Fire brigades in towns with tall blocks keep telling us the same thing: above the ladder they have nothing to put on a fire in the first ten minutes. I want us to build them a firefighting multirotor drone, battery powered, that two people unload and fly to the window, with a water jet and a cartridge launcher. We're a small start-up and three brigades are waiting for the first units, so it has to be something we can build this season, then about 60 a year. Aim for a build cost of €25,000 and no more than €15,000 of tooling in all.

It carries 28 kg: 12 kg of water and 16 kg of spare kit slung underneath. The launcher comes on top of that. We buy it sealed: 70 mm tube, 1,160 mm long, 4.4 kg. The jet should start at 10 bar and be empty within 30 seconds. Take-off mass is 65 kg at most, with thrust for 1.7 g. The brigades' chargers take 12-cell packs, 44.4 V and 16 Ah, 195 x 135 x 80 mm and 4.25 kg each; use as many as you need. Rated draw in hover is 7,920 W. I want six minutes in the air fully loaded, landing with a fifth of the charge left. If one motor dies it must still come down under control.

It travels in a van, in a space 1,300 mm wide, 2,000 long and 1,100 high, and gets ready without tools, in gloves. Flying, it has to fit a 2.6 m square, because courtyards are tight. It'll be soaked by hoses, and I want IP67. Landings will be rough; allow three times its weight.

## Design

## What the window sets

Three cases size the structure:

- **Full thrust:** 65 kg × 9.81 × 1.7 = 1,084 N, so I design for 270 N at each of four corners.
- **Pressure:** 10 bar in whatever holds the water.
- **Landing:** three times the weight, on four legs.

The 2.6 m square and the loss of a motor decide the rotors. The van decides the fold.

## Eight rotors on four arms

Ideal hover power is T√(T/2ρA), at 638 N. A coaxial pair counts as one disc.

| Layout | Largest rotor in 2.6 m, with 0.2 m between tips | Ideal power | Verdict |
|---|---|---|---|
| Four single rotors | 1.2 m | 4.8 kW | One dead motor brings it down |
| Eight in a flat ring | 0.62 m | 6.6 kW | More power, eight folds |
| Four coaxial pairs | 1.2 m; 1.054 m chosen | 5.5 kW as chosen | Spare motor at each corner, four folds |

I take the pairs, with bought 41-inch folding blades. Rotor axes stand 875 mm from the centre. Neighbouring axes are 1,237 mm apart, which leaves 183 mm between tips.

With one motor dead, its partner gives about 149 N at peak torque. If the opposite corner matches that, the other two carry (687 − 298)/2 = 195 N each, below their 270 N. The partner then runs 70 % above its rated torque, so how long it can do that without overheating must be worked out.

## Arms that fold sideways

An arm that folds down drops when its lock opens. The motors, controllers and blades at its end weigh over 2 kg, too much to catch in gloves. I fold the arms sideways on an upright 10 mm pin, through 135°, all the same way round. A cam hook draws each joint 1.5 mm shut onto rubber lips, and a sprung plunger locks it. A second plunger holds the arm folded.

Full thrust puts 270 N × 0.473 m = 128 N m on the fold. Even if the pin alone held that, its two bushes, 13.9 mm apart at their middles, would each see 9.2 kN, or 77 MPa over 10 × 12 mm; they are rated at 250 MPa. The pin would bend with 3.6 kN × 11 mm = 40 N m, or 400 MPa. Its 420 steel must be hardened for that, which the parts list doesn't ask for yet.

The inner tube is 40 × 1.2 mm. Where it leaves its clamp it bears 270 × 0.626 = 169 N m, or 123 MPa. The 40 × 1 mm outer tube bears 79 MPa at its sleeve. Both are 7075, which yields near 500 MPa.

Split saddles lead that moment into two 2 mm plates, 54 mm apart at their middles: 169 N m / 0.054 m = 3.1 kN in each. The upper plate is squeezed, so it stays whole around its hatch; its buckling is still to be worked out.

## Water without a pump

At 10 bar a 6 mm nozzle passes 28.3 mm² × 44.7 m/s = 1.26 l/s. A pump would need 1.3 kW of water power, plus losses, from packs already working hard. Nitrogen over the water needs none.

The vessel holds about 17.5 litres: 12 of water, the rest gas. Pressure falls to 2.4 bar as it empties, or to 1.2 if the gas takes up no heat. The nozzle then still passes 0.62 or 0.43 l/s, and 12 litres leave in about 15 or 18 s before hose losses. The jet pushes back with 57 N, which the aircraft holds by leaning 5°.

The vessel is a 284 mm drum with a 4 mm wall. The hoop stress at its girth seam is 1 MPa × 140/4 = 35 MPa. The dished heads bear more, about 44 MPa, and 66 at the 15 bar proof test, when welded 5052 can yield at 65. Their wall must be worked out in full, and thickened if need be, before release.

## Two weapons under one hull

The launcher is too long to stand upright, so it runs fore and aft beside the vessel, 8 mm from it. The vessel sits 110 mm left of centre and the launcher 75 mm right. Losing the water shifts 12 × 9.81 × 0.11 = 13 N m, or about 5 N at each rotor pair.

The launcher points 9° up. Its cartridge passes more than 50 mm below the lower front disc. The lance reaches forward in the gap between the front discs, out of their downwash.

A spent launcher must come out without tools. Hex screws in its two rings would need a key, so ratchet levers with 45 mm handles draw them shut. In rings 10 mm thick, a lever's 12 mm hub would run 1 mm into the hanger beside it; these are 16 mm thick and leave 2 mm. Each handle works in strokes of a quarter turn on the hanger's free side. The launcher's lead parts by hand at a sealed plug, 20 mm thick, below the rear shelf, and the launcher's half shorts itself when parted. The model shows this lead without its plug.

## Drives and packs

| Axis | Needs | Has |
|---|---|---|
| Rotor, hover at 70 kg | 4.9 N m | 5 N m rated |
| Rotor, 135 N thrust | 7.7 N m (estimate) | 8.5 N m peak |
| Valve, camera tilt | Bought with their drives | 2 and 0.08 N m rated |
| Folds, hooks, canopy | By hand | – |

Direct drive saves eight gearboxes in soot and water. Each shaft runs in two sealed 6001 bearings. At 2,250 rpm an 85 g blade, with its mass centred 0.25 m out, pulls 1.2 kN on its 8 mm shoulder screw. Even if the screw's M6 thread took it all, 1,180 N / 20.1 mm² is 59 MPa.

Two packs in parallel give 32 Ah. At 25C they can deliver 800 A, against about 400 A at full thrust.

## Materials at sixty a year

Carbon tube and plate would be lighter. They also need bushes at their holes and insulation from wet aluminium fittings. The cost aim and the season's deadline favour stock aluminium, and I pay for it in weight.

| Pieces | Material | Process and what it asks |
|---|---|---|
| Plates, hangers, shelves | 6061 | Laser cut; flat, with press holes reamed in the plates |
| Arm tubes, legs, skids | 7075 | Sawn; holes drilled or reamed in jigs |
| Saddles, pods, clamps | 6061 | Milled from plate |
| Fold halves, hooks, hubs | 7075 | Milled; each hub's pilot and blade seats in one set-up |
| Motor bases, bells | 6061 | Turned in two chuckings |
| Vessel halves | 5052 | Spun, then welded; round form |
| Canopy, skirt | PC-ABS V0 | Vacuum formed; leaning walls, one raised tool each |
| Tees, latch | PA12 | Printed in nylon powder; no tool |
| Lamp lenses | PC | Moulded; one mould for green and red |
| Lance ends | Brass | Turned |

Motor kits, controllers, blades, valve, camera, plungers and hinges are bought.

## Leads through a fold

Each arm carries two supply pairs and two signal leads inside its tubes. Folding draws in about 34 mm × 2.36 rad = 80 mm of lead. A loose coil of three and a half turns in the outer tube stores 108 mm. Rubber lips and a braided sleeve guard the loom at the joint.

The hose bends no tighter than 80 mm in radius. A stop button on the skirt disarms all drives and the payload.

The video link's whip antenna stands under the rear right fold. Hanging straight down, it would reach 41 mm into the lower propeller's disc, and a hinge would leave it to the crew to swing it clear. A rigid right-angle base, its stud set in the fork with thread locker and locked by a nut, holds it inboard for good.

## Keeping water out

Foam gaskets seal canopy and skirt, and foam bungs close the arms. The hull breathes through seven 16 mm holes under a membrane, so changes of temperature don't suck water past the seals.

## Building and servicing it

The lower plate comes first, then skirt, leg mounts, saddles with the inner arms, and the upper plate. Outer arms, power board, motors and landing gear follow, then the payload, the deck electronics and the canopy. Propellers go on last.

The canopy opens 100° for the packs. Once its propeller is off, one screw frees a motor bell. With the battery tray off, the socket panel lifts out once its screws and four lugs are undone.

## Check against the brief

| Target | Verdict |
|---|---|
| 28 kg payload | **Missed within 65 kg:** 65 − 42 = 23 kg. The spare kit hangs from the lower leg clamps; its slings are still to be chosen to suit that kit, and the model has none |
| 65 kg at take-off | **Missed:** I budgeted 36.9 kg empty; in aluminium I estimate 42 kg, so 70 kg loaded |
| 1.7 g | **Missed at 70 kg:** the arms are sized for 4 × 270 N, and 1,080/687 = 1.57 |
| 7,920 W in hover | **Missed at 70 kg:** 8 × 4.9 N m × 187 rad/s at 82 % is about 8.9 kW |
| Six minutes, a fifth left | To be tested: 25.6 Ah / 200 A = 7.7 min |
| One motor dead | To be tested |
| 10 bar, empty in 30 s | To be tested with hose losses, which leave the nozzle less than the vessel's 10 bar. If the brigades need 10 at the nozzle, the charge must be raised and the vessel strengthened to suit |
| Van space | Met: about 1,050 wide, 1,660 long, 948 high |
| Two people unload it | To be tried: 42/2 = 21 kg each, without water and spare kit |
| 2.6 m square | Met: 2.29 m over the discs |
| No tools, in gloves | Tools: met for unfolding, for the packs and for a spent launcher, as hooks, plungers, plugs and ring levers work by hand. Gloves: to be tested, as the plungers' knobs are only 13 mm across |
| IP67 | To be tested, and with hose jets too, which that rating doesn't cover; the valve, cameras, height radar and antennas must still be specified to it |
| Landing at 3 g | To be tested: legs bear 126 MPa, bending and thrust together, if all four share. On one leg that is 504 MPa, about their yield, so uneven landings must be worked out and the legs strengthened to suit; the nylon tees are unproven |
| Cost, tooling, this season | Not costed or scheduled; stock aluminium, formed covers and printed tees serve it, but quotes and lead times must show it |

The four misses have one cause. With the slung load cut to about 11 kg, take-off is back at 65 kg and thrust and power return to their targets. To carry all 28 kg, the empty aircraft must lose 42 − 37 = 5 kg. Carbon tubes and plates and a wound composite vessel would cost money and time and can't save that alone, as the aluminium they'd replace weighs only about 7 kg, 4 in the vessel and 3 in arm tubes, legs, skids and the two frame plates; other pieces must get lighter too. Or would 11 kg of spare kit do for the first units?

Other weak spots, all still open:

- Hover torque at 70 kg leaves only 2 % below the motors' rating. Less mass or stronger motors must widen that.
- The antenna mast's first mode, estimated at 37 Hz, is above hover speed, but full thrust at 2,250 rpm runs through it. The mast must be made stiffer or shorter.
- The hose hangs about 30 mm above the ground. It must be led higher or guarded.
- The model below still has the full 42 kg; I won't release it until the weight is settled.
- The hook's share of the fold load needs a static test.
- The launcher's recoil is unknown. It must be measured, and the ring levers shown to hold the tube against it, before a free-flight shot.
- The ring levers are only hand-tight, with a nylon patch on their studs in place of thread locker. A shake test must show that they stay shut before the launcher flies at all.

design.py (build123d, millimetres) builds the pieces and their assembly, and ends with product, the parts list, where each made piece names the folder of its shop programs. Its other words: bodies: what moves as one, the first standing still; joins: how the copies of a body hold; joints: a tree, each at 0 in the pose drawn; stops: copies that meet at the end of a range; springs: their two ends; cables: drawn only; order: each copy with the way it comes from, and how far; show: about six seconds of the product at work; carries: the load of its use; yearly: how many are made in a year; spec: the ratings, loads, sizes and flows of such a product; drives: what moves each axis; tools: tool points with their payload; balances: it walks, flies, swims or balances. Part 1 of 4:

FILE: design.py
"""Coaxial eight-rotor firefighting drone. The nose points to -y."""
from functools import cache
from math import acos, asin, atan2, cos, degrees, hypot, radians, sin, sqrt, tan

from build123d import *


# ---------------------------------------------------------------- sizes
PITCH = {3: 0.5, 4: 0.7, 5: 0.8, 6: 1}
CLEAR = {3: 3.4, 4: 4.5, 5: 5.5, 6: 6.6}
LEAD = 0.5  # lead-in chamfers
PRESS_HOLE, PRESS_HOLE_M4 = 4.2, 5.4  # for M3 and M4 clinch nuts and standoffs
DOWEL_FIT = 0.02  # a dowel's hole is reamed so much under size to hold it, or over size to take it
WASHERS = {4: (9, 4.3, 0.8), 5: (10, 5.3, 1), 6: (12, 6.4, 1.6)}  # ISO 7089
WAVE_T, WAVE_GAP = 0.5, 0.7  # a DIN 137 wave washer, drawn flat, and the gap that wave washers are squeezed in

ARM_Z, ARM_ANGLES = 665, (225, 315, 45, 135)  # front right, front left, rear left, rear right
PLATE_T, PLATE_GAP = 2, 52
LOWER_Z, UPPER_Z = ARM_Z - PLATE_GAP / 2 - PLATE_T, ARM_Z + PLATE_GAP / 2
DECK_Z = UPPER_Z + PLATE_T
LOWER_PLAN, UPPER_PLAN = (221, 146), (232, 151)  # half width, half length of a long side
CLAMP_AT, CLAMP_W, CLAMP_T, CLAMP_WALL, CLAMP_GAP, CLAMP_BOLT = (150, 245), 64, 8, 1.5, 0.2, 26.5
CLAMP_R, CLAMP_L = sum(CLAMP_AT) / 2, CLAMP_AT[1] - CLAMP_AT[0] + CLAMP_T
CLAMP_HOLES = [(r - CLAMP_R, s * CLAMP_BOLT) for r in CLAMP_AT for s in (1, -1)]
CLAMP_DOWELS, ROOT_DOWEL, DOWEL_PROUD, CAP_THREADS = [(r - CLAMP_R, 0) for r in CLAMP_AT], 4, 1.8, (10, 13.5)  # threads from above and below
SKIRT_SCREWS = [(s * a, t * b) for a, b in ((60, 208), (208, 60)) for s in (1, -1) for t in (1, -1)]
GROMMET_HOLE, COLLAR_HOLE, STOP_THREAD = 16, 44, (12, 0.75)
DECK_GROMMETS = [(-85, -170), (182, 0), (-182, 35), (-62, -118), (-135, -45)]
FLOOR_GROMMETS = [DECK_GROMMETS[0], (-100, 190), (-35, 132), DECK_GROMMETS[4]]
# In flight the arms squeeze the deck and stretch the lower plate, so the deck stays whole round its hatch
DECK_WINDOWS = [((0, 0), (162, 162)), ((0, 187), (170, 50)), ((0, -182), (80, 56))]  # the first is the power board's hatch
CLAMP_WINDOW, LOWER_WINDOW, DOWEL_SLOT = (80, 60), (100, 130), (6, 4.2)  # along and across their radius
SADDLE_WINDOW_AT, SADDLE_WINDOW_D = 180, 42  # lightens the lower plate where a root clamp bridges it
STUB_AT = (-210, 30)  # control link antenna
# The sealed hull and its barometer breathe through a grille in the floor, under a membrane that keeps water out
BREATHER_AT, BREATHER_HOLE, BREATHER_PITCH, MEMBRANE_D, MEMBRANE_T = (20, 135), 16, 20, 70, 0.3
BREATHER_HOLES = [BREATHER_AT] + [tuple(Vector(BREATHER_AT) + place.position)[:2] for place in PolarLocations(BREATHER_PITCH, 6)]

# Covers: rows of (z, half width, half length of a long side)
SKIRT_WALL, CANOPY_WALL, GASKET_T, RIM_GAP, RIM_GASKET_T = 2, 1.5, 6, 1, 1.5
SKIRT = [(LOWER_Z - SKIRT_WALL, 228, 150), (UPPER_Z, 231, 151)]
CANOPY = [(DECK_Z + 4, 231, 151), (767, 224, 147), (860, 140, 94)]
BODY_HALF = CANOPY[0][1]
ROOF_Z, ROOF_R, CANOPY_BLEND = 851, 520, 14
TROUGH_Z, TROUGH_HALF, TROUGH_SLOPE = 838, 76, 35
CANOPY_LEAN = degrees(atan2(CANOPY[0][1] - CANOPY[1][1], CANOPY[1][0] - CANOPY[0][0]))
SKIRT_LEAN = degrees(atan2(SKIRT[1][1] - SKIRT[0][1], SKIRT[1][0] - SKIRT[0][0]))
COVER_SCREW_X, NUT_PLATE = 14.5, (40, 10, 3)
HINGE_X, HINGE_W, HINGE_OUT, HINGE_SCREW, CANOPY_OPEN = 90, 40, 7.5, (COVER_SCREW_X, 20), 100
LATCH_PIN, LATCH_SCREW, LATCH_BASE_T = (22, 10), (COVER_SCREW_X, 42), 3  # on the canopy's wall: up and out; across and up
LEVER_IN, LEVER_UP, CATCH_HALF, LATCH_SPRING_UP, LATCH_SPRING_L = 1.5, 24, 2, 16, 11
LATCH_REST, LATCH_PLAY, LATCH_SPRING_D, LATCH_WIRE = (13, 16), 0.3, 6, 0.6  # the ledge that the lever rests on, down from the pin

# Arms, along their radius
TUBE_D, INNER_WALL, OUTER_WALL, BOND = 40, 1.2, 1, 0.15
ROTOR_R, FOLD_R, TUBE_START = 875, 411, 140
SLEEVE_D, BLOCK, BLOCK_EDGE, CONE_L, RIVET_D, RIVET_GRIP = 44, 46, 3, 12, 4, 3.5
CABLE_BORE, THROAT, THROAT_L, LIP_D, LIP_BORE, LIP_SEAT, LIP_PROUD = 38, 36, 14, 42, 33, 3, 0.5
LOOM_D, BUNG_D, BUNG_T, BUNG_AT = 14, 39, 12, (160, 804)
FORK_L, FORK_BLOCK, FORK_FLOOR, FORK_RIVET, FORK_GAP = 83, 31, 28, 60, 26
TONGUE_L, TONGUE_BLOCK, TONGUE_FLOOR, TONGUE_RIVET, TONGUE_T = 122, 50, 59, 96, 23.9
FOLD_PIN, PIN_D, LUG_R, BUSH_D, FOLD_ANGLE = (-9, -34), 10, 10, 12, 135
TONGUE_FLANK, TONGUE_BLEND = FOLD_PIN[1] + LUG_R, 1  # the tongue's inner flank, and its blend into the butt face
HOOK_PIVOT, HOOK_L, HOOK_T, HOOK_STOP_R, HOOK_ANGLE, JAW_W, JAW_RAMP = (43, 14), 56, 4, 18, 16, 6.3, 7
PLUNGER_THREAD, PLUNGER_PIN, PLUNGER_OUT, PLUNGER_STROKE, PLUNGER_HOLE = (8, 0.75), 5, 4, 4.5, 5.1
HOOK_PLUNGER, STOW_R, STOW_ANGLE, LOBE_R = 34, 18, 10, 7  # the lock plunger from the hook's pivot; the stow plunger's hole from the fold pin
STUD_D, STUD_SINK, STOP_PIN_HOLE, WHIP_X, WHIP_DROP, WHIP_SKEW = 6, 1.3, 2.98, -22, 26, 30
POD_SLEEVE_L, POD_FLANGE_D, POD_FLANGE_T, POD_PILOT, POD_BOLT_R, POD_CROSS = 75, 60, 4, 36, 26, (38, 64)

# Pods and motors, from the pod's centre
POD_R, POD_HALF, POD_WALL, POD_FLAT, POD_BACK = 55, 30, 2, 31, 47
BASE_BOLT_R, BASE_PILOT_R, BASE_CUP_R = 49.5, 44, 42
LAMP_Z, LAMP_WIDE, LAMP_NARROW, LAMP_H, LAMP_CORNER, LAMP_RIM, LAMP_BULGE = 17, 50, 38, 19, 5.5, 2, 3.5
LAMP_BOARD, LAMP_BOARD_X, LAMP_SCREW_Z, BOARD_T = (44, 50), 42, 13, 1.6
BASE_UNDER, BASE_TOP, BASE_SEAT = 35, 38.5, 34.5
FIN_COUNT, FIN_SLOT, FIN_ROOT_R, FIN_FLOOR = 32, 4, 46, 32.5
SHAFT_D, SHAFT_NOSE, BEARING_D, BEARING_W, BEARING_Z = 12, 10, 28, 8, (43, 69)  # 6001 bearings, sealed, with C3 clearance
END_FLOAT, KEY_D, KEY_L, KEY_Z = 0.05, 3, 6, 60
STATOR_BORE, STATOR_R, STATOR_Z, STATOR_H, COIL_END = 34, 45, 49, 20, 4
ROTOR_OUT, ROTOR_IN, ROTOR_Z = 50, 48, (40, 76)
BELL_UNDER, BELL_RIM, BELL_CROWN, BELL_TOP, BELL_HUB_R = 78, 80, 84, 90, 18
VENT_COUNT, VENT_W, VENT_ROOT_R, VENT_FLOOR = 18, 5, 24, 77
ESC_SCREW_R, ESC_SCREW_ANGLE, ESC_PLUG_X = 34, 40, 8
PHASE_R, PHASE_ANGLES, PHASE_HOLE, PHASE_PLUG, PHASE_PITCH, PHASE_Z = 34, (-16, 0, 16), 6, (12, 22, 8), 7, 11  # the holes pass the plug's bare contacts

# Propellers
BLADE_Z, PIVOT_R, ROOT_T, ROOT_HALF, BLADE_WASHER_T, PIVOT_D = 100, 44, 8, 14, 0.4, 8
HUB_BOLT_R, HUB_PILOT, HUB_END_R, HUB_CAP_T, SHAFT_CAP_T = 13, 16, 11, 2.5, 4
HUB_SEAT = BLADE_Z - ROOT_T / 2 - BLADE_WASHER_T
HUB_TOP = BLADE_Z + ROOT_T / 2 + BLADE_WASHER_T + WAVE_GAP
# radius, leading edge, chord, thickness, pitch angle
BLADE = [(65, 13, 26, 7, 0), (98, 14, 33, 7, 12), (131, 17, 57, 7, 18), (164, 19, 70, 7, 18), (197, 19, 70, 6.5, 18), (230, 18, 66, 6, 17), (263, 16, 62, 5.5, 17), (296, 14, 57, 5, 16),
         (329, 12, 53, 4.5, 16), (362, 10, 48, 4, 15), (395, 8, 44, 3.5, 15), (428, 6, 39, 3, 14), (461, 3, 34, 2.5, 14), (494, 0, 28, 2.2, 13), (527, -4, 19, 2, 13)]
ROTOR_TURNS = (0, 2.5, 0, 2.5, 0, 2.5, 0, 3.5)

# Landing gear; lengths along a leg count from the skid's axis
SKID_X, SKID_D, SKID_HALF, GEAR_WALL = 405, 25, 344, 1
FOOT_R, FOOT_L, FOOT_Y, RING_L, RING_Y = 22, 72, 319, 48, 168
LEG_Y, LEG_D, LEG_LEAN, LEG_SPAN, LEG_BOLTS = 117, 32, 19.5, (16, 620), (50, 590)
TEE_L, SOCKET_D, SOCKET_WALL, SOCKET_FROM = 70, 38, 2.9, 515
FLANGE, FLANGE_T, FLANGE_BOLTS = (56, 58), 4, (42, 46)
SOCKET_TO = (LOWER_Z - FLANGE_T - FOOT_R) / cos(radians(LEG_LEAN))
FLANGE_X = SKID_X - SOCKET_TO * sin(radians(LEG_LEAN))

# Payload frame
EAR_W, EAR_L, PINCH_OUT, SLIT, RING_BLEND = 16, 11.5, 7, 2, 4.5
LEG_CLAMP_R, LEG_CLAMP_T, LEG_CLAMP_PAD = 19.5, 16, 27
RAIL, RAIL_WALL, UPPER_RAIL_Z, LOWER_RAIL_Z = 15, 2, 497, 340
RAIL_SPACERS = {5: (8, 5.3, RAIL - RAIL_WALL), 6: (10, 6.4, RAIL - RAIL_WALL)}  # pushed in through the wall under each M5 and M6 head, so that it can't crush the rail
RAIL_Y = LEG_Y + LEG_CLAMP_PAD + RAIL / 2
UPPER_RAIL, VESSEL_RAIL, STAY_RAIL = (-250, 250), (-30, 318), (-304, -120)
SHELF_HALF, SHELF_W, SHELF_T, SHELF_BOLTS = 205, 42, 2, (-195, 60)
SHELF_Z = UPPER_RAIL_Z + RAIL / 2 + SHELF_T
HANGER_X, HANGER_T, HANGER_TOP_BOLT, HANGER_SIDE_BOLTS = -75, 4, 52, (54, 70)
HANGER_Y = RAIL_Y + RAIL / 2 + HANGER_T / 2
LAUNCHER_D, LAUNCHER_Z, LAUNCHER_RISE, LAUNCHER_SPAN = 70, 354, 9, (-530, 500)
LAUNCHER_RING_R, LAUNCHER_RING_T, LAUNCHER_RING_BOLT = 40.5, 16, (22, 42)  # so thick that the levers' hubs clear the hangers
LANCE_D, LANCE_WALL, LANCE_Z, LANCE_SPAN = 22, 1.5, 200, (-1020, 400)
LANCE_THREAD, LANCE_PITCH, LANCE_THREAD_L, NOZZLE_L, NOZZLE_BORE = 20, 1, 16, 35, 6  # M20 x 1
LANCE_CLAMP_R, LANCE_CLAMP_T, LANCE_CLAMP_BOLT = 15, 10, (8, 19)
HOSE_D, HOSE_BORE, BARB_L, TAIL_COLLAR, TAIL_BORE = 21, 13, 28, 24, 9

# Vessel
# It holds 17.5 litres: 12 of water under nitrogen at 10 bar, of which 2.4 bar are left when it is empty.
# The seam bears 35 MPa at 10 bar; the burst disc opens at 14 bar, and each vessel is proof tested with water at 15.
VESSEL_X, VESSEL_Z, VESSEL_R, VESSEL_HALF, VESSEL_WALL = 110, 359, 142, 170, 4
BACKING_T, BACKING_W, BACKING_GAP = 1.5, 16, 0.5  # the gap in degrees
CROWN_R, KNUCKLE_R, CROWN_FLAT, SEAT_BLEND = 260, 45, 22, 12
NECK_THREAD, NECK_PITCH, NECK_D, NECK_SPIGOT, NECK_H, NECK_IN = 30, 1.5, 44, 36, 10, 6  # M30 x 1.5 extinguisher neck
SEAL_D, SEAL_DEPTH, PLUG_D, PLUG_FLATS, PLUG_THREAD_L = 35.2, 1.55, 42, 36, 14
G12, G14, GAUGE_THREAD = (20.955, 1.814), (13.157, 1.337), (10, 1)  # ISO 228 G1/2 and G1/4; M10 x 1
FILLER_H, FILLER_PORT_Z, NIPPLE_H, NIPPLE_THREAD_L, PORT_D = 26, 13, 6, 14, 13
BOSS_D, BOSS_X = 20, 70
BOSS_L = RAIL_Y - RAIL / 2 - sqrt(VESSEL_R ** 2 - BOSS_X ** 2)
BOSS_MITRE = degrees(asin(BOSS_X / VESSEL_R))
VALVE_Z, VALVE_HALF = 125, 25
VALVE_INLET = VESSEL_Z - VESSEL_HALF - NECK_H - NIPPLE_H - VALVE_Z

# Optics, radar and antennas
SIGHT_X, CAMERA_AT, CAMERA, GIMBAL_L, GIMBAL_BOLT = -48, (100, -253, 505), (84, 90, 50), 16, 10
BRACKET_T, BRACKET_BEND_R, BRACKET_FOOT, BRACKET_BOLTS = 4, 5, 42, (18, 34)
BRACKET_X = CAMERA_AT[0] + CAMERA[0] / 2 + GIMBAL_L
RADAR_AT, RADAR, RADAR_BOLT, RADAR_SCREW, RADAR_BRACKET_T = (154, -200), (96, 80, 22), 14, 28, 3
NOSE_RADAR_Y, NOSE_RADAR_SCREW = -196, 25
MAST_X, MAST_D, MAST_WALL, MAST_TOP, MAST_BASE_H, MAST_THREAD, STAY_T = 291, 8, 1.5, 924, 30, (12, 1), 2

# Deck
STANDOFF_H, POWER_STANDOFF_H = 10, 6
POWER_PLAN, POWER_T, POWER_SCREW_R = (78, 63), 2.6, 68
ARM_PLUG, ARM_PLUG_MOUTH, POLE_GAP, ARM_PLUG_HOLE = (62, 11.5), 87, 10.9, 3.8  # XT90 plugs, along and across their arm
SIGNAL_PAD = (64, 33)
TERMINAL, TERMINAL_HOLE, TERMINAL_X, LUG_T, LUG_L, PACK_WIRE = (13, 13, 10), 9, (8, 31), 2.5, 26, 10  # plus and minus; 4 AWG wire
POWER_PORTS = {"feed": (54, 0), "stop": (0, 52), "enable": (0, -52), "front throttles": (-54, -8), "rear throttles": (-54, 8)}
INSULATOR_T = 0.5
PACK, PACK_X, PACK_Y, PAD_T = (135, 195, 80), 73, 72, 3
TRAY_T, TRAY_HALF, TRAY_LIP, TRAY_BEND_R = 1.5, 143, 18, 2
TRAY_SCREWS = [(x, y) for x in (-90, 90) for y in (-78, 78)]
RIB, RIB_SCREWS = (10, 110, 14), [(0, -40), (0, 40)]
SOCKET_AT, SOCKET_BODY, SOCKET_PIN, SOCKET_SCREW, SOCKET_TAIL = (30, -58), (36, 18), 9, 24, 4
PANEL, PANEL_SCREWS = (192, 46, 3), [(x, SOCKET_AT[1] + y) for x in (-90, 90) for y in (-14, 14)]
PANEL_TOP = DECK_Z + PANEL[2]
SWITCH_BOARD, SWITCH_BOARD_Y, SWITCH_BOARD_SCREWS = (110, 56), -182, (100, 46)
SWITCH_OUTPUTS, SWITCH_INPUTS = [(x, -19) for x in (-36, -18, 0, 18, 36)], [(x, 21) for x in (-8, 30, -30)]
CONTROLLER, CONTROLLER_Y, DAMPER_T = (72, 52, 18), -112, 5
HUB_AT, MODULE_AT, RADIO_AT, MODULE, RADIO = (182, -70), (182, 70), (-182, -36), (46, 62, 18), (52, 84, 24)

ON_BASE = (Align.CENTER, Align.CENTER, Align.MIN)
UNDER = (Align.CENTER, Align.CENTER, Align.MAX)
FLIP = Rot(180, 0, 0)
REAR = Rot(0, 0, 180)
ARMS = [Pos(0, 0, ARM_Z) * Rot(0, 0, angle) for angle in ARM_ANGLES]
ROOT_BOLTS, ROOT_DOWELS = [[tuple((arm * Pos(CLAMP_R + x, y)).position)[:2] for arm in ARMS for x, y in holes] for holes in (CLAMP_HOLES, CLAMP_DOWELS)]
LEG_CORNERS = [(-1, -1), (1, -1), (1, 1), (-1, 1)]
FLANGE_SCREWS, POSTS = [[(s * (FLANGE_X + u * FLANGE_BOLTS[0] / 2), t * LEG_Y + v * FLANGE_BOLTS[1] / 2) for s, t in LEG_CORNERS for v in (-1, 1)] for u in (-1, 1)]
POWER_SCREWS = [(POWER_SCREW_R, 0), (0, POWER_SCREW_R), (-POWER_SCREW_R, 0), (0, -POWER_SCREW_R)]
TERMINALS = [(s * x, 0) for s in (-1, 1) for x in TERMINAL_X]  # each pack's plus and minus
DECK_STANDOFFS = [(x, y + PACK_Y) for x, y in TRAY_SCREWS] + [(u * SWITCH_BOARD_SCREWS[0] / 2, SWITCH_BOARD_Y + v * SWITCH_BOARD_SCREWS[1] / 2) for u, v in LEG_CORNERS]
SOCKET_SCREWS = [(s * SOCKET_AT[0] + t * SOCKET_SCREW, SOCKET_AT[1]) for s in (-1, 1) for t in (-1, 1)]
# The front walls of the covers, from the middle of their rims: x across, y up the wall, z outward
CANOPY_FRONT = Pos(0, -BODY_HALF, 0) * Rot(90 - CANOPY_LEAN, 0, 0)
SKIRT_FRONT = Pos(0, -BODY_HALF, 0) * Rot(90 + SKIRT_LEAN, 0, 0)
HINGE_HOLES_X = [s * HINGE_X + t * HINGE_SCREW[0] for s in (-1, 1) for t in (-1, 1)]
CANOPY_HOLES = [REAR * CANOPY_FRONT * Pos(x, HINGE_SCREW[1]) for x in HINGE_HOLES_X] + [CANOPY_FRONT * Pos(s * LATCH_SCREW[0], LATCH_SCREW[1]) for s in (-1, 1)]
SKIRT_HOLES = [REAR * SKIRT_FRONT * Pos(x, -HINGE_SCREW[1]) for x in HINGE_HOLES_X]
STOP_HOLE = REAR * SKIRT_FRONT * Pos(0, -PLATE_GAP / 2)
MAST_LEAD_HOLE = Rot(0, 0, 90) * SKIRT_FRONT * Pos(0, -PLATE_GAP / 2)
CORNER_R = [(half + side) / sqrt(2) for _, half, side in SKIRT]
CORNER_LEAN = degrees(atan2(CORNER_R[1] - CORNER_R[0], SKIRT[1][0] - SKIRT[0][0]))
COLLAR_R = CORNER_R[1] - PLATE_GAP / 2 * tan(radians(CORNER_LEAN))
ARM_HOLES = [Rot(0, 0, angle) * Pos(COLLAR_R, 0, -PLATE_GAP / 2) * Rot(0, 90 + CORNER_LEAN, 0) for angle in ARM_ANGLES]
LEVER_AT = (Pos(0, 0, CANOPY[0][0]) * CANOPY_FRONT * Pos(0, *LATCH_PIN)).position
LEVER_ANGLE = CANOPY_LEAN + degrees(asin((LATCH_PIN[1] - LATCH_BASE_T) / hypot(LEVER_IN, LEVER_UP)) - atan2(LEVER_IN, LEVER_UP))
HOOK_STOP = tuple(Vector(HOOK_PIVOT) + Vector(-HOOK_STOP_R, 0).rotate(Axis.Z, -HOOK_ANGLE / 2))[:2]
HOOK_STUD = (HOOK_PIVOT[0] - HOOK_L, HOOK_PIVOT[1])
LOCK_HOLE = (HOOK_PIVOT[0] - HOOK_PLUNGER, HOOK_PIVOT[1])
STOW_HOLE, STOW_PLUNGER = [tuple(Vector(FOLD_PIN) + Vector(STOW_R, 0).rotate(Axis.Z, STOW_ANGLE - turn))[:2] for turn in (0, FOLD_ANGLE)]
ESC_SCREWS = [tuple(Vector(s * ESC_SCREW_R, 0).rotate(Axis.Z, ESC_SCREW_ANGLE))[:2] for s in (1, -1)]
FIN_ANGLES = [k * 360 / FIN_COUNT for k in range(FIN_COUNT) if k * 360 / FIN_COUNT % 90 != 45]


# ---------------------------------------------------------------- helpers
def leg_x(z):
    return SKID_X - (z - FOOT_R) * tan(radians(LEG_LEAN))


def launcher_z(y):
    return LAUNCHER_Z - y * tan(radians(LAUNCHER_RISE))


def octagon(half, side, inset=0, corner=0):
    """A square with its corners cut."""
    half, side = half - inset, side - inset * tan(radians(22.5))
    with BuildSketch() as plan:
        Polygon((half, -side), (half, side), (side, half), (-side, half), (-half, side), (-half, -side), (-side, -half), (side, -half), align=None)
        if corner:
            fillet(plan.vertices(), corner)
    return plan.sketch


def belt(*circles):
    """The face inside a taut belt round circles (x, y, r), listed anticlockwise; r = 0 is a corner."""
    spans, edges = [], []
    for (ax, ay, ar), (bx, by, br) in zip(circles, circles[1:] + circles[:1]):
        out = atan2(by - ay, bx - ax) - acos((ar - br) / hypot(bx - ax, by - ay))
        spans.append((Vector(ax + ar * cos(out), ay + ar * sin(out)), Vector(bx + br * cos(out), by + br * sin(out)), br))
    for (a, b, r), (c, _, _) in zip(spans, spans[1:] + spans[:1]):
        edges += [Edge.make_line(a, b)] + ([Edge.make_tangent_arc(b, b - a, c)] if r else [])
    return Face(Wire(edges))


def turned(*profile):
    """A half section through (r, z) points, to be revolved about z."""
    return Face(Wire.make_polygon([(r, 0, z) for r, z in profile]))


def nearest(shapes, *points):
    return [shapes.sort_by_distance(Vector(p))[0] for p in points]


def tapped(d, depth):
    """A blind thread at each current location, drilled three pitches deeper."""
    Cylinder(d / 2, depth, align=UNDER, mode=Mode.SUBTRACT)
    Cylinder((d - PITCH[d]) / 2, depth + 3 * PITCH[d], align=UNDER, mode=Mode.SUBTRACT)


def sleeve(outer, bore, length):
    """A plain tube, washer or ring, standing on z = 0."""
    with BuildPart() as p:
        with BuildSketch():
            Circle(outer / 2)
            Circle(bore / 2, mode=Mode.SUBTRACT)
        extrude(amount=length)
    return p.part


def tube(d, wall, length, cross=(), hole=CLEAR[4]):
    """A tube along z, with cross holes along y at those heights."""
    with BuildPart() as p:
        add(sleeve(d, d - 2 * wall, length))
        for z in cross:
            with Locations(Pos(0, 0, z) * Rot(90, 0, 0)):
                Hole(hole / 2)
    return p.part


def truss(x0, x1, y0, y1, bays, web):
    """Triangular lightening windows in a row."""
    step = (x1 - x0) / (bays + 1)
    with BuildSketch() as windows:
        for k in range(bays):
            foot, tip = (y0, y1) if k % 2 else (y1, y0)
            x = x0 + (k + 1) * step
            corners = [(x - step + web, foot), (x + step - web, foot), (x, tip)]
            Polygon(*corners[::1 if k % 2 else -1], align=None)
        fillet(windows.vertices(), 2.5)
    return windows.sketch


# ---------------------------------------------------------------- covers
def canopy_form(inset):
    """The canopy's solid form, inset by a wall for its inside; the rim is at z = 0."""
    rim = CANOPY[0][0]
    lean, shoulder = radians(CANOPY_LEAN), atan2(CANOPY[1][1] - CANOPY[2][1], CANOPY[2][0] - CANOPY[1][0])
    mitre = inset / cos((shoulder - lean) / 2)
    shifts = [(inset / cos(lean), 0), (mitre * cos((shoulder + lean) / 2), mitre * sin((shoulder + lean) / 2)), (inset / cos(shoulder), 0)]  # in and down
    with BuildPart() as p:
        loft([Pos(0, 0, z - rim - down) * octagon(half, side, inward) for (z, half, side), (inward, down) in zip(CANOPY, shifts)], ruled=True)
        with BuildSketch(Plane.YZ):
            with Locations((0, ROOF_Z - rim - ROOF_R)):
                Circle(ROOF_R - inset)
        extrude(amount=300, both=True, mode=Mode.INTERSECT)
        fillet([e for e in p.edges() if e.center().Z > 1], CANOPY_BLEND - inset)
        with BuildSketch(Plane.XZ) as trough:
            floor, half, flare = TROUGH_Z - rim - inset, TROUGH_HALF + inset * tan(radians(TROUGH_SLOPE / 2)), 30 / tan(radians(TROUGH_SLOPE))
            Polygon((-half, floor), (half, floor), (half + flare, floor + 30), (-half - flare, floor + 30), align=None)
            fillet(trough.vertices().group_by(Axis.Y)[0], CANOPY_BLEND + inset)
        extrude(amount=300, both=True, mode=Mode.SUBTRACT)
    return p.part


def make_canopy():
    with BuildPart() as p:
        add(canopy_form(0))
        add(canopy_form(CANOPY_WALL), mode=Mode.SUBTRACT)
        with Locations(*CANOPY_HOLES):
            Cylinder(CLEAR[3] / 2, 10, mode=Mode.SUBTRACT)
    return p.part


def skirt_form(inset):
    """The skirt's solid form, inset by a wall for its inside; the rim is at z = 0."""
    with BuildPart() as p:
        loft([Pos(0, 0, SKIRT[0][0] - UPPER_Z + inset) * octagon(*SKIRT[0][1:], inset), octagon(*SKIRT[1][1:], inset)], ruled=True)
        fillet([e for e in p.edges() if abs((e @ 0 - e @ 1).Z) > 1], CANOPY_BLEND - inset)
        fillet(p.faces().sort_by(Axis.Z)[0].edges(), 5 - inset)
    return p.part


def make_skirt():
    with BuildPart() as p:
        add(skirt_form(0))
        add(skirt_form(SKIRT_WALL), mode=Mode.SUBTRACT)
        split(bisect_by=Plane.XY.offset(-RIM_GAP), keep=Keep.BOTTOM)
        with BuildSketch(Plane.XY.offset(SKIRT[0][0] - UPPER_Z)):  # openings in the floor
            with GridLocations(2 * FLANGE_X, 2 * LEG_Y, 2, 2):
                RectangleRounded(FLANGE[0] + 2, FLANGE[1] + 2, 7)
            for d, spots in skirt_floor_holes():
                with Locations(*spots):
                    Circle(d / 2)
        extrude(amount=SKIRT_WALL + 1, mode=Mode.SUBTRACT)
        for d, places in skirt_wall_holes():
            with Locations(*places):
                Cylinder(d / 2, 10, mode=Mode.SUBTRACT)
    return p.part


def skirt_floor_holes():
    return [(11, ROOT_BOLTS), (GROMMET_HOLE, FLOOR_GROMMETS), (BREATHER_HOLE, BREATHER_HOLES), (CLEAR[6], [STUB_AT]), (CLEAR[3], SKIRT_SCREWS + [(s * NOSE_RADAR_SCREW, NOSE_RADAR_Y) for s in (-1, 1)])]


def skirt_wall_holes():
    return [(COLLAR_HOLE, ARM_HOLES), (CLEAR[3], SKIRT_HOLES), (STOP_THREAD[0] + 0.2, [STOP_HOLE]), (GROMMET_HOLE, [MAST_LEAD_HOLE])]


def make_vent_membrane():
    with BuildPart() as p:
        Cylinder(MEMBRANE_D / 2, MEMBRANE_T, align=ON_BASE)
    return p.part


def rim_gasket(width, thick):
    with BuildPart() as p:
        with BuildSketch():
            add(octagon(*UPPER_PLAN, corner=CANOPY_BLEND))
            add(octagon(*UPPER_PLAN, inset=width, corner=8), mode=Mode.SUBTRACT)
        extrude(amount=thick)
    return p.part


def make_canopy_gasket():  # soft sealing foam, 20 kPa at most when the latched canopy squeezes it by a third
    return rim_gasket(8, GASKET_T)


def make_skirt_gasket():  # squeezed by a third between the skirt's rim and the top plate
    return rim_gasket(6, RIM_GASKET_T)


def make_latch_base():
    up, out = LATCH_PIN
    with BuildPart() as p:
        with BuildSketch():
            with Locations((0, 28)):
                RectangleRounded(38, 44, 4)
        extrude(amount=LATCH_BASE_T)
        for x in (-19, 10):  # cheeks
            extrude(Plane.YZ.offset(x) * belt((up - 11, 1, 0), (up + 13, 1, 0), (up, out, 4)), amount=9, dir=(1, 0, 0))
        with Locations(Pos(0, up, out) * Rot(0, 90, 0)):
            Hole(1.55)
        with BuildSketch():  # slots that set the gasket's squeeze
            with Locations(*[(s * LATCH_SCREW[0], LATCH_SCREW[1]) for s in (-1, 1)]):
                SlotCenterToCenter(2, CLEAR[3], rotation=90)
        extrude(amount=LATCH_BASE_T, mode=Mode.SUBTRACT)
        with Locations(Pos(0, up, out) * Rot(CANOPY_LEAN, 0, 0)):
            with Locations((0, LATCH_SPRING_UP, LEVER_IN - LATCH_SPRING_L)):
                Cylinder(LATCH_SPRING_D / 2 + LATCH_PLAY, 5, align=ON_BASE, mode=Mode.SUBTRACT)  # spring seat
            with Locations((0, -sum(LATCH_REST) / 2, -LEVER_IN)):
                Box(16, LATCH_REST[1] - LATCH_REST[0], 6, align=UNDER)  # keeps the lever's ramp over the tab while the canopy is open
    return p.part


def make_latch_lever():
    """A rocker whose hook takes the top plate's nose tab plumb under the pin, so that a pull can't open it; y is up and z outward."""
    catch = UPPER_Z - LEVER_AT.Z
    with BuildPart() as p:
        with BuildSketch(Plane.YZ):
            Polygon((LEVER_UP, -LEVER_IN), (LEVER_UP, 3.5), (0, 3.5), (catch + 5, 6), (catch - 10, 6), (catch - 10, 5), (catch - 2, -CATCH_HALF),
                    (catch, -CATCH_HALF), (catch, CATCH_HALF), (catch + 5, CATCH_HALF), (-LATCH_REST[1] - 1, -LEVER_IN), align=None)
            Circle(4)
            Circle(1.65, mode=Mode.SUBTRACT)
        extrude(amount=9.6, both=True)
        with Locations((0, LATCH_SPRING_UP, LEVER_IN)):
            Cylinder(LATCH_SPRING_D / 2 + LATCH_PLAY, 4, align=UNDER, mode=Mode.SUBTRACT)  # spring seat
    return p.part


def make_latch_spring():
    return sleeve(LATCH_SPRING_D, LATCH_SPRING_D - 2 * LATCH_WIRE, LATCH_SPRING_L)


def make_nut_plate():  # bonded behind the covers' walls
    with BuildPart() as p:
        with BuildSketch():
            RectangleRounded(*NUT_PLATE[:2], 2)
            with GridLocations(2 * COVER_SCREW_X, 0, 2, 1):
                Circle(1.5, mode=Mode.SUBTRACT)
        extrude(amount=NUT_PLATE[2])
    return p.part


def hinge_leaf(fixed):
    """One leaf of the canopy's friction hinge, about the pin; the fixed one carries pin and stop"""
    walls = [Pos(0, BODY_HALF + HINGE_OUT, z - DECK_Z) * wall for z, wall in ((CANOPY[0][0], CANOPY_FRONT), (UPPER_Z, SKIRT_FRONT))]
    wall, way = walls[fixed], -1 if fixed else 1
    near, far = [(wall * Pos(0, way * y, 1)).position for y in (4, 9)]
    stop = (Rot(CANOPY_OPEN, 0, 0) * walls[0] * Pos(0, 10, 3.5)).position
    with BuildPart() as p:
        with Locations(wall * Pos(0, way * 14.5)):
            Box(HINGE_W, 23, 2, align=ON_BASE)
        for x, width in ((-20, 10), (10, 10)) if fixed else ((-9.9, 19.8),):
            with BuildSketch(Plane.YZ.offset(x)):
                add(belt((0, 0, 4), *[(c.Y, c.Z, 0) for c in (near, far)][::way]))
                if fixed:
                    add(belt((0, 0, 4), (stop.Y, stop.Z, 1.5)))
            extrude(amount=width)
        Cylinder(2 if fixed else 2.02, HINGE_W, rotation=(0, 90, 0), mode=Mode.ADD if fixed else Mode.SUBTRACT)
        with Locations(*[wall * Pos(s * HINGE_SCREW[0], way * HINGE_SCREW[1]) for s in (-1, 1)]):
            Cylinder(CLEAR[3] / 2, 5, mode=Mode.SUBTRACT)
    return p.part


# ---------------------------------------------------------------- centre frame
def make_lower_plate():
    with BuildPart() as p:
        with BuildSketch():
            add(octagon(*LOWER_PLAN, corner=10))
            with PolarLocations(135, 4):
                RectangleRounded(*LOWER_WINDOW, 14, mode=Mode.SUBTRACT)
            with PolarLocations(SADDLE_WINDOW_AT, 4, 45):
                Circle(SADDLE_WINDOW_D / 2, mode=Mode.SUBTRACT)
            with PolarLocations(CLAMP_AT[1], 4, 45):
                SlotOverall(*DOWEL_SLOT, mode=Mode.SUBTRACT)  # each clamp's inner dowel places it; the outer one only clocks it
            holes = [(CLEAR[4], ROOT_BOLTS + POSTS), (PRESS_HOLE_M4, FLANGE_SCREWS), (PRESS_HOLE, SKIRT_SCREWS + POWER_SCREWS), (24, FLOOR_GROMMETS[:2]), (110, [(0, 0)]), (CLEAR[6], [STUB_AT]),
                     (CLEAR[3], [(s * NOSE_RADAR_SCREW, NOSE_RADAR_Y) for s in (-1, 1)]), (ROOT_DOWEL + DOWEL_FIT, ROOT_DOWELS[::2])]
            for d, spots in holes:
                with Locations(*spots):
                    Circle(d / 2, mode=Mode.SUBTRACT)
        extrude(amount=PLATE_T)
    return p.part


def make_upper_plate():
    with BuildPart() as p:
        with BuildSketch():
            add(octagon(*UPPER_PLAN, corner=CANOPY_BLEND))
            add(belt((BODY_HALF - 5, -85, 0), (MAST_X, -30, 20), (MAST_X, 30, 20), (BODY_HALF - 5, 85, 0)))  # ear for the mast
            with Locations((0, LEVER_AT.Y - CATCH_HALF + LATCH_PLAY + 10)):
                RectangleRounded(28, 20, 2)  # tab for the latch
            for d, spots in [(CLEAR[4], ROOT_BOLTS + POSTS), (PRESS_HOLE, DECK_STANDOFFS + PANEL_SCREWS), (GROMMET_HOLE, DECK_GROMMETS), (MAST_THREAD[0] + 0.5, [(MAST_X, 0)]),
                             (ROOT_DOWEL + 0.2, ROOT_DOWELS[::2])]:
                with Locations(*spots):
                    Circle(d / 2, mode=Mode.SUBTRACT)
            for at, size in DECK_WINDOWS:
                with Locations(at):
                    RectangleRounded(*size, 12, mode=Mode.SUBTRACT)
            with PolarLocations(CLAMP_R, 4, 45):
                RectangleRounded(*CLAMP_WINDOW, 12, mode=Mode.SUBTRACT)
        extrude(amount=PLATE_T)
    return p.part


def root_clamp_plan():
    with BuildSketch() as plan:
        RectangleRounded(CLAMP_L, CLAMP_W, 3)
        RectangleRounded(CLAMP_L - 2 * CLAMP_T, CLAMP_W - 2 * CLAMP_WALL, 6.5, mode=Mode.SUBTRACT)
    return plan.sketch


def saddle_half(dowels):
    """Half of a split saddle, whose walls lead the arm's moment into a plate; the tube runs along x."""
    with BuildPart() as p:
        extrude(Pos(0, 0, CLAMP_GAP / 2) * root_clamp_plan(), amount=(PLATE_GAP - CLAMP_GAP) / 2)
        Cylinder(TUBE_D / 2, CLAMP_L, rotation=(0, 90, 0), mode=Mode.SUBTRACT)
        with Locations(*dowels):
            Hole((ROOT_DOWEL - DOWEL_FIT) / 2)
    return p.part


def make_root_clamp():  # two dowels place it on the lower plate
    with BuildPart() as p:
        add(saddle_half(CLAMP_DOWELS))
        with Locations(*CLAMP_HOLES):
            Hole(CLEAR[4] / 2)
    return p.part


def make_root_cap():  # drawn onto the tube from below before the deck goes on; its dowel clocks the tube and keeps it in
    with BuildPart() as p:
        add(saddle_half(CLAMP_DOWELS[:1]))
        for face, depth in zip((Pos(0, 0, PLATE_GAP / 2), Pos(0, 0, CLAMP_GAP / 2) * FLIP), CAP_THREADS):
            with Locations(face), Locations(*CLAMP_HOLES):
                tapped(4, depth)
    return p.part


POST_D, POST_THREAD = 8, 12


def make_frame_post():  # ties a leg's flange to both plates
    with BuildPart() as p:
        Cylinder(POST_D / 2, PLATE_GAP, align=ON_BASE)
        with Locations(Pos(0, 0, PLATE_GAP), FLIP):
            tapped(4, POST_THREAD)
    return p.part


def socket_cutouts():
    with BuildSketch() as cutouts:
        with GridLocations(2 * SOCKET_AT[0], 0, 2, 1):
            RectangleRounded(SOCKET_BODY[0] + 0.6, SOCKET_BODY[1] + 0.6, 3)
    return cutouts.sketch


def make_socket_panel():  # bridges the hatch; it lifts out with its sockets and their leads once the four lugs are unscrewed
    with BuildPart() as p:
        with BuildSketch():
            with Locations((0, SOCKET_AT[1])):
                RectangleRounded(*PANEL[:2], 5)
                add(socket_cutouts(), mode=Mode.SUBTRACT)
            for d, spots in ((PRESS_HOLE, SOCKET_SCREWS), (CLEAR[3], PANEL_SCREWS)):
                with Locations(*spots):
                    Circle(d / 2, mode=Mode.SUBTRACT)
        extrude(amount=PANEL[2])
    return p.part


# ---------------------------------------------------------------- arms
INNER_TUBE_L = FOLD_R - FORK_FLOOR - TUBE_START
INNER_TUBE_HOLES, TUBE_DOWEL = [FOLD_R - FORK_RIVET - TUBE_START], (-TUBE_D / 2, 0, CLAMP_AT[0] - TUBE_START)
OUTER_START = FOLD_R + TONGUE_FLOOR
OUTER_TUBE_L = ROTOR_R - POD_R - POD_FLANGE_T - OUTER_START
OUTER_RIVETS = [FOLD_R + TONGUE_RIVET] + [ROTOR_R - POD_R - x for x in POD_CROSS]
OUTER_TUBE_HOLES = [r - OUTER_START for r in OUTER_RIVETS]
CONE_R = 33  # just clears the block's corners


def make_inner_tube():
    with BuildPart() as p:
        add(tube(TUBE_D, INNER_WALL, INNER_TUBE_L, INNER_TUBE_HOLES, RIVET_D))
        with Locations(TUBE_DOWEL):
            Cylinder((ROOT_DOWEL + DOWEL_FIT) / 2, 10, rotation=(0, 90, 0), mode=Mode.SUBTRACT)
    return p.part


def make_outer_tube():
    return tube(TUBE_D, OUTER_WALL, OUTER_TUBE_L, OUTER_TUBE_HOLES, RIVET_D)


def fold_section(length, block, floor):
    """The turned faces of a fold half, as (radius, distance from the butt face)."""
    seat = (TUBE_D + BOND) / 2
    return [(LIP_D / 2, 0), (CONE_R, 0), (CONE_R, block), (SLEEVE_D / 2, block + CONE_L), (SLEEVE_D / 2, length), (seat + LEAD, length), (seat, length - LEAD), (seat, floor),
            (CABLE_BORE / 2, floor), (CABLE_BORE / 2, THROAT_L + 4), (THROAT / 2, THROAT_L), (THROAT / 2, LIP_SEAT), (LIP_D / 2, LIP_SEAT)]


def fold_half(way, length, block, floor, rivet):
    """Square block, cone and tube sleeve of a fold, from the butt face along x."""
    with BuildPart() as p:
        with Locations((way * length / 2, 0)):
            Box(length, BLOCK, BLOCK)
        chamfer(p.edges().filter_by(Axis.X).group_by(Axis.Y)[-1], BLOCK_EDGE)
        revolve(Rot(0, 90 * way, 0) * turned(*fold_section(length, block, floor)), Axis.X, mode=Mode.INTERSECT)
        with Locations(Pos(way * rivet, 0, 0) * Rot(90, 0, 0)):
            Hole(RIVET_D / 2)
    return p.part


def fork_plan(lobe=False):
    root = (-22, -BLOCK / 2)
    with BuildSketch() as plan:
        Rectangle(FORK_L, BLOCK, align=(Align.MAX, Align.CENTER))
        add(belt((*root, 0), *[(*STOW_PLUNGER, LOBE_R)] * lobe, (*FOLD_PIN, LUG_R), (0, -BLOCK / 2, 0)))
        fillet(nearest(plan.vertices(), root), 6.5)
    return plan.sketch


def tongue_plan(blend=TONGUE_BLEND):
    """The tongue passes outside the fork's corner, and the butt face runs whole round the lip."""
    root, nook = (30, -BLOCK / 2), (0, TONGUE_FLANK)
    heel = Vector(FOLD_PIN) + Vector(-9, -FOLD_PIN[1] - BLOCK / 2 - 3).rotate(Axis.Z, FOLD_ANGLE)  # meets the fork's floor when folded
    with BuildSketch() as plan:
        Rectangle(TONGUE_L, BLOCK, align=(Align.MIN, Align.CENTER))
        add(belt((*FOLD_PIN, LUG_R), (heel.X, heel.Y, 3), (*root, 0), (0, 0, 0), (*nook, 0)))
        fillet(nearest(plan.vertices(), nook), blend)
        fillet(nearest(plan.vertices(), root), 6.5)
    return plan.sketch


def stud_seat():
    """Seat of a 6 mm shoulder screw at the current location."""
    Cylinder(STUD_D / 2, STUD_SINK, align=UNDER, mode=Mode.SUBTRACT)
    tapped(5, 10)


def make_fold_fork():
    with BuildPart() as p:
        add(fold_half(-1, FORK_L, FORK_BLOCK, FORK_FLOOR, FORK_RIVET))
        with BuildSketch(Plane.XY.offset(FORK_GAP / 2), Plane.XY.offset(-BLOCK / 2)):
            add(fork_plan())
            Rectangle(2 * FORK_L, BLOCK, mode=Mode.SUBTRACT)
        extrude(amount=(BLOCK - FORK_GAP) / 2)
        with BuildSketch(Plane.XY.offset(FORK_GAP / 2)):  # lobe for the plunger that holds the folded arm
            add(fork_plan(lobe=True))
            Rectangle(2 * FORK_L, BLOCK, mode=Mode.SUBTRACT)
            with Locations(STOW_PLUNGER):
                Circle(PLUNGER_THREAD[0] / 2, mode=Mode.SUBTRACT)
        extrude(amount=HOOK_T)
        with Locations((*FOLD_PIN, BLOCK / 2)):
            CounterSinkHole(PIN_D / 2, PIN_D / 2 + LEAD, counter_sink_angle=90)  # 10 H7
        with Locations((*HOOK_STUD, BLOCK / 2)):
            stud_seat()
        with Locations((WHIP_X, 0, 0)):
            Cylinder(3, BLOCK, align=UNDER, mode=Mode.SUBTRACT)  # M6 for the antenna; a drain on the other arms
    return p.part


def make_fold_tongue():
    with BuildPart() as p:
        add(fold_half(1, TONGUE_L, TONGUE_BLOCK, TONGUE_FLOOR, TONGUE_RIVET))
        extrude(tongue_plan(), amount=BLOCK, both=True, mode=Mode.INTERSECT)
        with BuildSketch():
            add(tongue_plan())
            Rectangle(2 * TONGUE_L, BLOCK, mode=Mode.SUBTRACT)
        extrude(amount=TONGUE_T / 2, both=True)
        with Locations(FOLD_PIN):
            Hole(BUSH_D / 2)  # 12 H7
        with Locations((*HOOK_PIVOT, BLOCK / 2)):
            stud_seat()
        with Locations((*HOOK_STOP, BLOCK / 2)):
            Cylinder(STOP_PIN_HOLE / 2, 7, align=UNDER, mode=Mode.SUBTRACT)
        with Locations((*LOCK_HOLE, BLOCK / 2), (*STOW_HOLE, TONGUE_T / 2)):
            Cylinder(PLUNGER_HOLE / 2, PLUNGER_STROKE, align=UNDER, mode=Mode.SUBTRACT)
    return p.part


PIN_R, PIN_FLATS = PIN_D / 2 - 0.01, 13  # ground 10 g6
PIN_PROFILE = [(0, -56), (2.3, -56), (3, -55.3), (3, -BLOCK - 2), (2.3, -BLOCK - 2), (2.3, -BLOCK), (PIN_R - LEAD, -BLOCK), (PIN_R, LEAD - BLOCK), (PIN_R, 0), (7.5, 0), (7.5, 2.5), (7, 3), (0, 3)]


def make_fold_pin():
    with BuildPart() as p:
        revolve(turned(*PIN_PROFILE))
        Box(20, PIN_FLATS, 200, mode=Mode.INTERSECT)
    return p.part


def make_fold_hook():
    """Its jaw is a self-locking cam that draws the fold 1.5 mm shut, onto the rubber lips; a sprung plunger then pins it to the tongue."""
    seat, flare = (JAW_W - STUD_D) / 2 + 0.01 - HOOK_L, sin(radians(JAW_RAMP))  # the outer flank lies on the stud
    with BuildPart() as p:
        with BuildSketch() as plan:
            add(belt((0, 0, 8), (-HOOK_L - 9, 10, 5), (-HOOK_L - 11, -5, 3)))
            Circle((STUD_D + DOWEL_FIT) / 2, mode=Mode.SUBTRACT)
            SlotArc(Edge.make_circle(HOOK_STOP_R, start_angle=180.5 - HOOK_ANGLE / 2, end_angle=179.5 + HOOK_ANGLE / 2), 3.3, mode=Mode.SUBTRACT)
            add(belt((seat, 0, JAW_W / 2), (seat, -20, JAW_W / 2 + 20 * flare)), mode=Mode.SUBTRACT)
            fillet(nearest(plan.vertices(), *[(seat + s * (JAW_W / 2 + 8 * flare), -8) for s in (1, -1)]), 1.5)
            with Locations((-HOOK_PLUNGER, 0)):
                Circle(PLUNGER_THREAD[0] / 2, mode=Mode.SUBTRACT)
        extrude(amount=HOOK_T)
    return p.part


def make_fold_lip():
    """Lines the mouth of a fold half, whose butt face is z = 0: it guards the loom, and two of them seal and preload the shut fold"""
    with BuildPart() as p:
        with BuildSketch(Plane.XZ) as section:
            Polygon((THROAT / 2 - 1, -LIP_SEAT), (LIP_D / 2 - 0.05, -LIP_SEAT), (LIP_D / 2 - 0.05, -1), (LIP_D / 2 - 1, LIP_PROUD), (LIP_BORE / 2, LIP_PROUD), (LIP_BORE / 2, LEAD - LIP_SEAT), align=None)
            fillet(nearest(section.vertices(), (LIP_BORE / 2, LIP_PROUD)), 1.5)
        revolve()
    return p.part


def make_loom_bung():  # sealed into each end of an arm, where it holds the loom in the middle of the tube
    return sleeve(BUNG_D, LOOM_D, BUNG_T)


def make_pod_sleeve():
    """Its flange's face is z = 0; the tube comes in from +z."""
    seat, pilot = (TUBE_D + BOND) / 2, POD_PILOT / 2 - 0.03
    with BuildPart() as p:
        revolve(turned((15, -3), (pilot - LEAD, -3), (pilot, LEAD - 3), (pilot, 0), (POD_FLANGE_D / 2, 0), (POD_FLANGE_D / 2, POD_FLANGE_T), (SLEEVE_D / 2, POD_FLANGE_T),
                       (SLEEVE_D / 2, POD_SLEEVE_L), (seat + LEAD, POD_SLEEVE_L), (seat, POD_SLEEVE_L - LEAD), (seat, POD_FLANGE_T), (15, POD_FLANGE_T)))
        with PolarLocations(POD_BOLT_R, 4, 45):
            Hole(CLEAR[4] / 2)
        with Locations(*[Pos(0, 0, z) * Rot(90, 0, 0) for z in POD_CROSS]):
            Hole(RIVET_D / 2)
    return p.part


def pod_outline():
    return belt((-POD_R + 2, POD_FLAT - 2, 2), (-POD_R + 2, 2 - POD_FLAT, 2), (0, 0, POD_R))


def pod_room():
    """The housing's inside, between four screw bosses and the flat back wall"""
    blend = 6.5
    with BuildSketch() as room:
        Circle(POD_R - POD_WALL - blend)
        with PolarLocations(BASE_BOLT_R, 4, 45):
            Circle(BASE_BOLT_R - BASE_PILOT_R + blend, mode=Mode.SUBTRACT)
        with Locations((blend - POD_BACK, 0)):
            Rectangle(20, 2 * POD_R, align=(Align.MAX, Align.CENTER), mode=Mode.SUBTRACT)
        offset(amount=blend)
    return room.sketch


POD_WAIST_HALF, POD_WAIST_CORNER = 17, 20


def pod_waist():
    """The inside half way up, where the bosses are cut away"""
    with BuildSketch() as waist:
        Circle(POD_R - POD_WALL - 0.2 - POD_WAIST_CORNER)
        with Locations((POD_WAIST_CORNER - POD_BACK, 0)):
            Rectangle(20, 2 * POD_R, align=(Align.MAX, Align.CENTER), mode=Mode.SUBTRACT)
        offset(amount=POD_WAIST_CORNER)
    return waist.sketch


def lamp_outline(inset):
    """A rounded trapezoid, with its wide edge toward +y and the motor."""
    wide, narrow, high = (size / 2 - LAMP_CORNER for size in (LAMP_WIDE, LAMP_NARROW, LAMP_H))
    return belt(*[(x, y, LAMP_CORNER - inset) for x, y in ((wide, high), (-wide, high), (-narrow, -high), (narrow, -high))])

def make_pod_housing():
    with BuildPart() as p:
        with BuildSketch():
            add(pod_outline())
            add(pod_room(), mode=Mode.SUBTRACT)
        extrude(amount=POD_HALF, both=True)
        extrude(pod_waist(), amount=POD_WAIST_HALF, both=True, mode=Mode.SUBTRACT)
        with Locations(Pos(0, 0, POD_HALF), FLIP * Pos(0, 0, POD_HALF)):
            with PolarLocations(BASE_BOLT_R, 4, 45):
                tapped(4, 9)
        with BuildSketch(Plane.YZ.offset(POD_R)):
            with Locations(Pos(0, LAMP_Z), REAR * Pos(0, LAMP_Z)):
                add(lamp_outline(LAMP_RIM))
        extrude(amount=-10, mode=Mode.SUBTRACT)
        with BuildSketch(Plane.YZ.offset(-POD_R)):
            Circle(POD_PILOT / 2)
            with PolarLocations(POD_BOLT_R, 4, 45):
                Circle(2)
        extrude(amount=POD_R - POD_BACK + 1, mode=Mode.SUBTRACT)
    return p.part


def make_lens():
    """On the pod's axis, at the middle of its window."""
    with BuildPart() as p:
        for inset, inner, outer in ((LAMP_RIM + 0.25, POD_R - POD_WALL, POD_R + 1), (0, POD_R, POD_R + LAMP_BULGE)):
            with BuildPart():
                with BuildSketch(Plane.YZ.offset(POD_R - 8)):
                    add(lamp_outline(inset))
                extrude(amount=12, taper=1 if inner == POD_R else -1)
                add(Pos(0, 0, -POD_HALF) * REAR * sleeve(2 * outer, 2 * inner, 2 * POD_HALF), mode=Mode.INTERSECT)
        with BuildPart(mode=Mode.SUBTRACT):  # cored out behind
            with BuildSketch(Plane.YZ.offset(POD_R - 8)):
                add(lamp_outline(LAMP_RIM + 2.25))
            extrude(amount=12, taper=1)
            Cylinder(POD_R, 2 * POD_HALF, rotation=(0, 0, 180), mode=Mode.INTERSECT)
        with Locations(Pos(LAMP_BOARD_X + BOARD_T, 0, LAMP_SCREW_Z - LAMP_Z) * Rot(0, 90, 0)):  # boss for the lamp board
            Cone(2.95, 3.15, 12, align=ON_BASE)
            Cylinder(1.15, 9.5, align=ON_BASE, mode=Mode.SUBTRACT)
    return p.part


def make_lamp_board():
    with BuildPart() as p:
        with BuildSketch():
            RectangleRounded(*LAMP_BOARD, 3)
            with Locations((0, LAMP_SCREW_Z), (0, -LAMP_SCREW_Z)):
                Circle(1.6, mode=Mode.SUBTRACT)
        extrude(amount=BOARD_T)
    return p.part


# ---------------------------------------------------------------- motors, on the pod's axis with z from its centre
BASE_TUBE_TOP = BEARING_Z[1] + BEARING_W
BASE_LIP, BASE_WAIST, BASE_SHOULDER_R = POD_HALF - 1.5, 25, 18.5


def make_motor_base():
    """Stator and bearings slide on and are bonded, so that nothing squeezes the 28 H7 seats; the upper bearing sets where the shaft puts it."""
    seat, pilot, post, floor = BEARING_D / 2 + 0.01, BASE_PILOT_R - 0.05, STATOR_BORE / 2 - 0.02, BEARING_Z[1] - END_FLOAT
    with BuildPart() as p:
        revolve(turned((seat + LEAD, BASE_UNDER), (BASE_CUP_R, BASE_UNDER), (BASE_CUP_R, BASE_LIP), (pilot - LEAD, BASE_LIP), (pilot, BASE_LIP + LEAD), (pilot, POD_HALF),
                       (POD_R, POD_HALF), (POD_R, BASE_TOP - 1), (POD_R - 1, BASE_TOP), (BASE_SHOULDER_R, BASE_TOP), (BASE_SHOULDER_R, STATOR_Z), (post, STATOR_Z),
                       (post, BASE_TUBE_TOP - LEAD), (post - LEAD, BASE_TUBE_TOP), (seat + LEAD, BASE_TUBE_TOP), (seat, BASE_TUBE_TOP - LEAD), (seat, floor),
                       (BASE_WAIST / 2, floor), (BASE_WAIST / 2, BEARING_Z[0] + BEARING_W), (seat, BEARING_Z[0] + BEARING_W), (seat, BASE_UNDER + LEAD)))
        with BuildSketch(Plane.XY.offset(FIN_FLOOR)):
            with Locations(*[Rot(0, 0, a) * Pos(FIN_ROOT_R + 5, 0) for a in FIN_ANGLES]):
                SlotCenterToCenter(10, FIN_SLOT)
        extrude(amount=10, mode=Mode.SUBTRACT)
        with Locations((0, 0, BASE_TOP)):
            with PolarLocations(BASE_BOLT_R, 4, 45):
                CounterBoreHole(CLEAR[4] / 2, 3.75, BASE_TOP - BASE_SEAT)
            with Locations(*ESC_SCREWS):
                Hole(1.5)
            with Locations(*[Rot(0, 0, a) * Pos(PHASE_R, 0) for a in PHASE_ANGLES]):
                Hole(PHASE_HOLE / 2)
        with Locations((-STATOR_BORE / 2, 0, KEY_Z)):  # the stator's key
            Cylinder((KEY_D - DOWEL_FIT) / 2, 2 * KEY_L, rotation=(0, 90, 0), mode=Mode.SUBTRACT)
    return p.part


BELL_LIP, BELL_CUP_R = ROTOR_Z[1] - 5.5, 45.5


def make_motor_bell():
    spigot = ROTOR_IN + 0.045  # the warmed magnet ring is shrunk on, with retaining compound
    with BuildPart() as p:
        revolve(turned((SHAFT_NOSE / 2, BELL_UNDER), (BELL_CUP_R, BELL_UNDER), (BELL_CUP_R, BELL_LIP), (spigot - LEAD, BELL_LIP), (spigot, BELL_LIP + LEAD), (spigot, ROTOR_Z[1]),
                       (ROTOR_OUT, ROTOR_Z[1]), (ROTOR_OUT, BELL_RIM), (BELL_HUB_R, BELL_CROWN), (BELL_HUB_R, BELL_TOP), (SHAFT_NOSE / 2, BELL_TOP)))
        with BuildSketch(Plane.XY.offset(VENT_FLOOR)):  # the ribs between the vents are the cooling fan
            with PolarLocations(VENT_ROOT_R + 15, VENT_COUNT):
                SlotCenterToCenter(30, VENT_W)
        extrude(amount=10, mode=Mode.SUBTRACT)
        with PolarLocations(HUB_BOLT_R, 4, 45):
            Hole(2)
    return p.part


SHAFT_END, SHAFT_BORE = BELL_TOP - 0.5, (7, 32)
SHAFT_PROFILE = [(0, BEARING_Z[0] - 3), (8, BEARING_Z[0] - 3), (8, BEARING_Z[0]), (SHAFT_D / 2 + 0.003, BEARING_Z[0]), (SHAFT_D / 2 + 0.003, BELL_UNDER - 0.6),
                 (SHAFT_D / 2 - 0.3, BELL_UNDER - 0.3), (SHAFT_NOSE / 2 - 0.01, BELL_UNDER - 0.3), (SHAFT_NOSE / 2 - 0.01, SHAFT_END - 1), (SHAFT_NOSE / 2 - 0.3, SHAFT_END), (0, SHAFT_END)]


def make_motor_shaft():  # 12 k5 in the bearings, 10 g6 in the bell, which one screw frees
    with BuildPart() as p:
        revolve(turned(*SHAFT_PROFILE))
        with Locations((0, 0, SHAFT_END)):
            tapped(5, 9)
        with Locations((0, 0, SHAFT_PROFILE[0][1])):
            Cylinder(SHAFT_BORE[0] / 2, SHAFT_BORE[1], align=ON_BASE, mode=Mode.SUBTRACT)
    return p.part


SPACER = (16, 12.2, BEARING_Z[1] - BEARING_Z[0] - BEARING_W)


def make_bearing_spacer():
    return sleeve(*SPACER)


def make_shaft_cap():  # clamps the bell on the bearings and centres the hub
    with BuildPart() as p:
        Cylinder(HUB_PILOT / 2 - 0.025, SHAFT_CAP_T, align=ON_BASE)
        chamfer(p.edges().sort_by(Axis.Z)[-1], LEAD)
        Hole(CLEAR[5] / 2)
    return p.part


def make_stator():
    with BuildPart() as p:
        with BuildSketch():
            Circle(STATOR_R)
            Circle(STATOR_BORE / 2, mode=Mode.SUBTRACT)
            with Locations((-STATOR_BORE / 2, 0)):
                Rectangle(3.6, KEY_D + 0.05, mode=Mode.SUBTRACT)
            with PolarLocations(STATOR_R - 6, 36, 5):
                Rectangle(16, 2, mode=Mode.SUBTRACT)
            with PolarLocations(23.5, 9):
                Circle(4, mode=Mode.SUBTRACT)
        extrude(amount=STATOR_H)
        with BuildSketch(Plane.XY.offset(-COIL_END)):
            with PolarLocations(STATOR_R - 7.5, 36):
                Rectangle(11, 5)
        extrude(amount=STATOR_H + 2 * COIL_END)
    return p.part
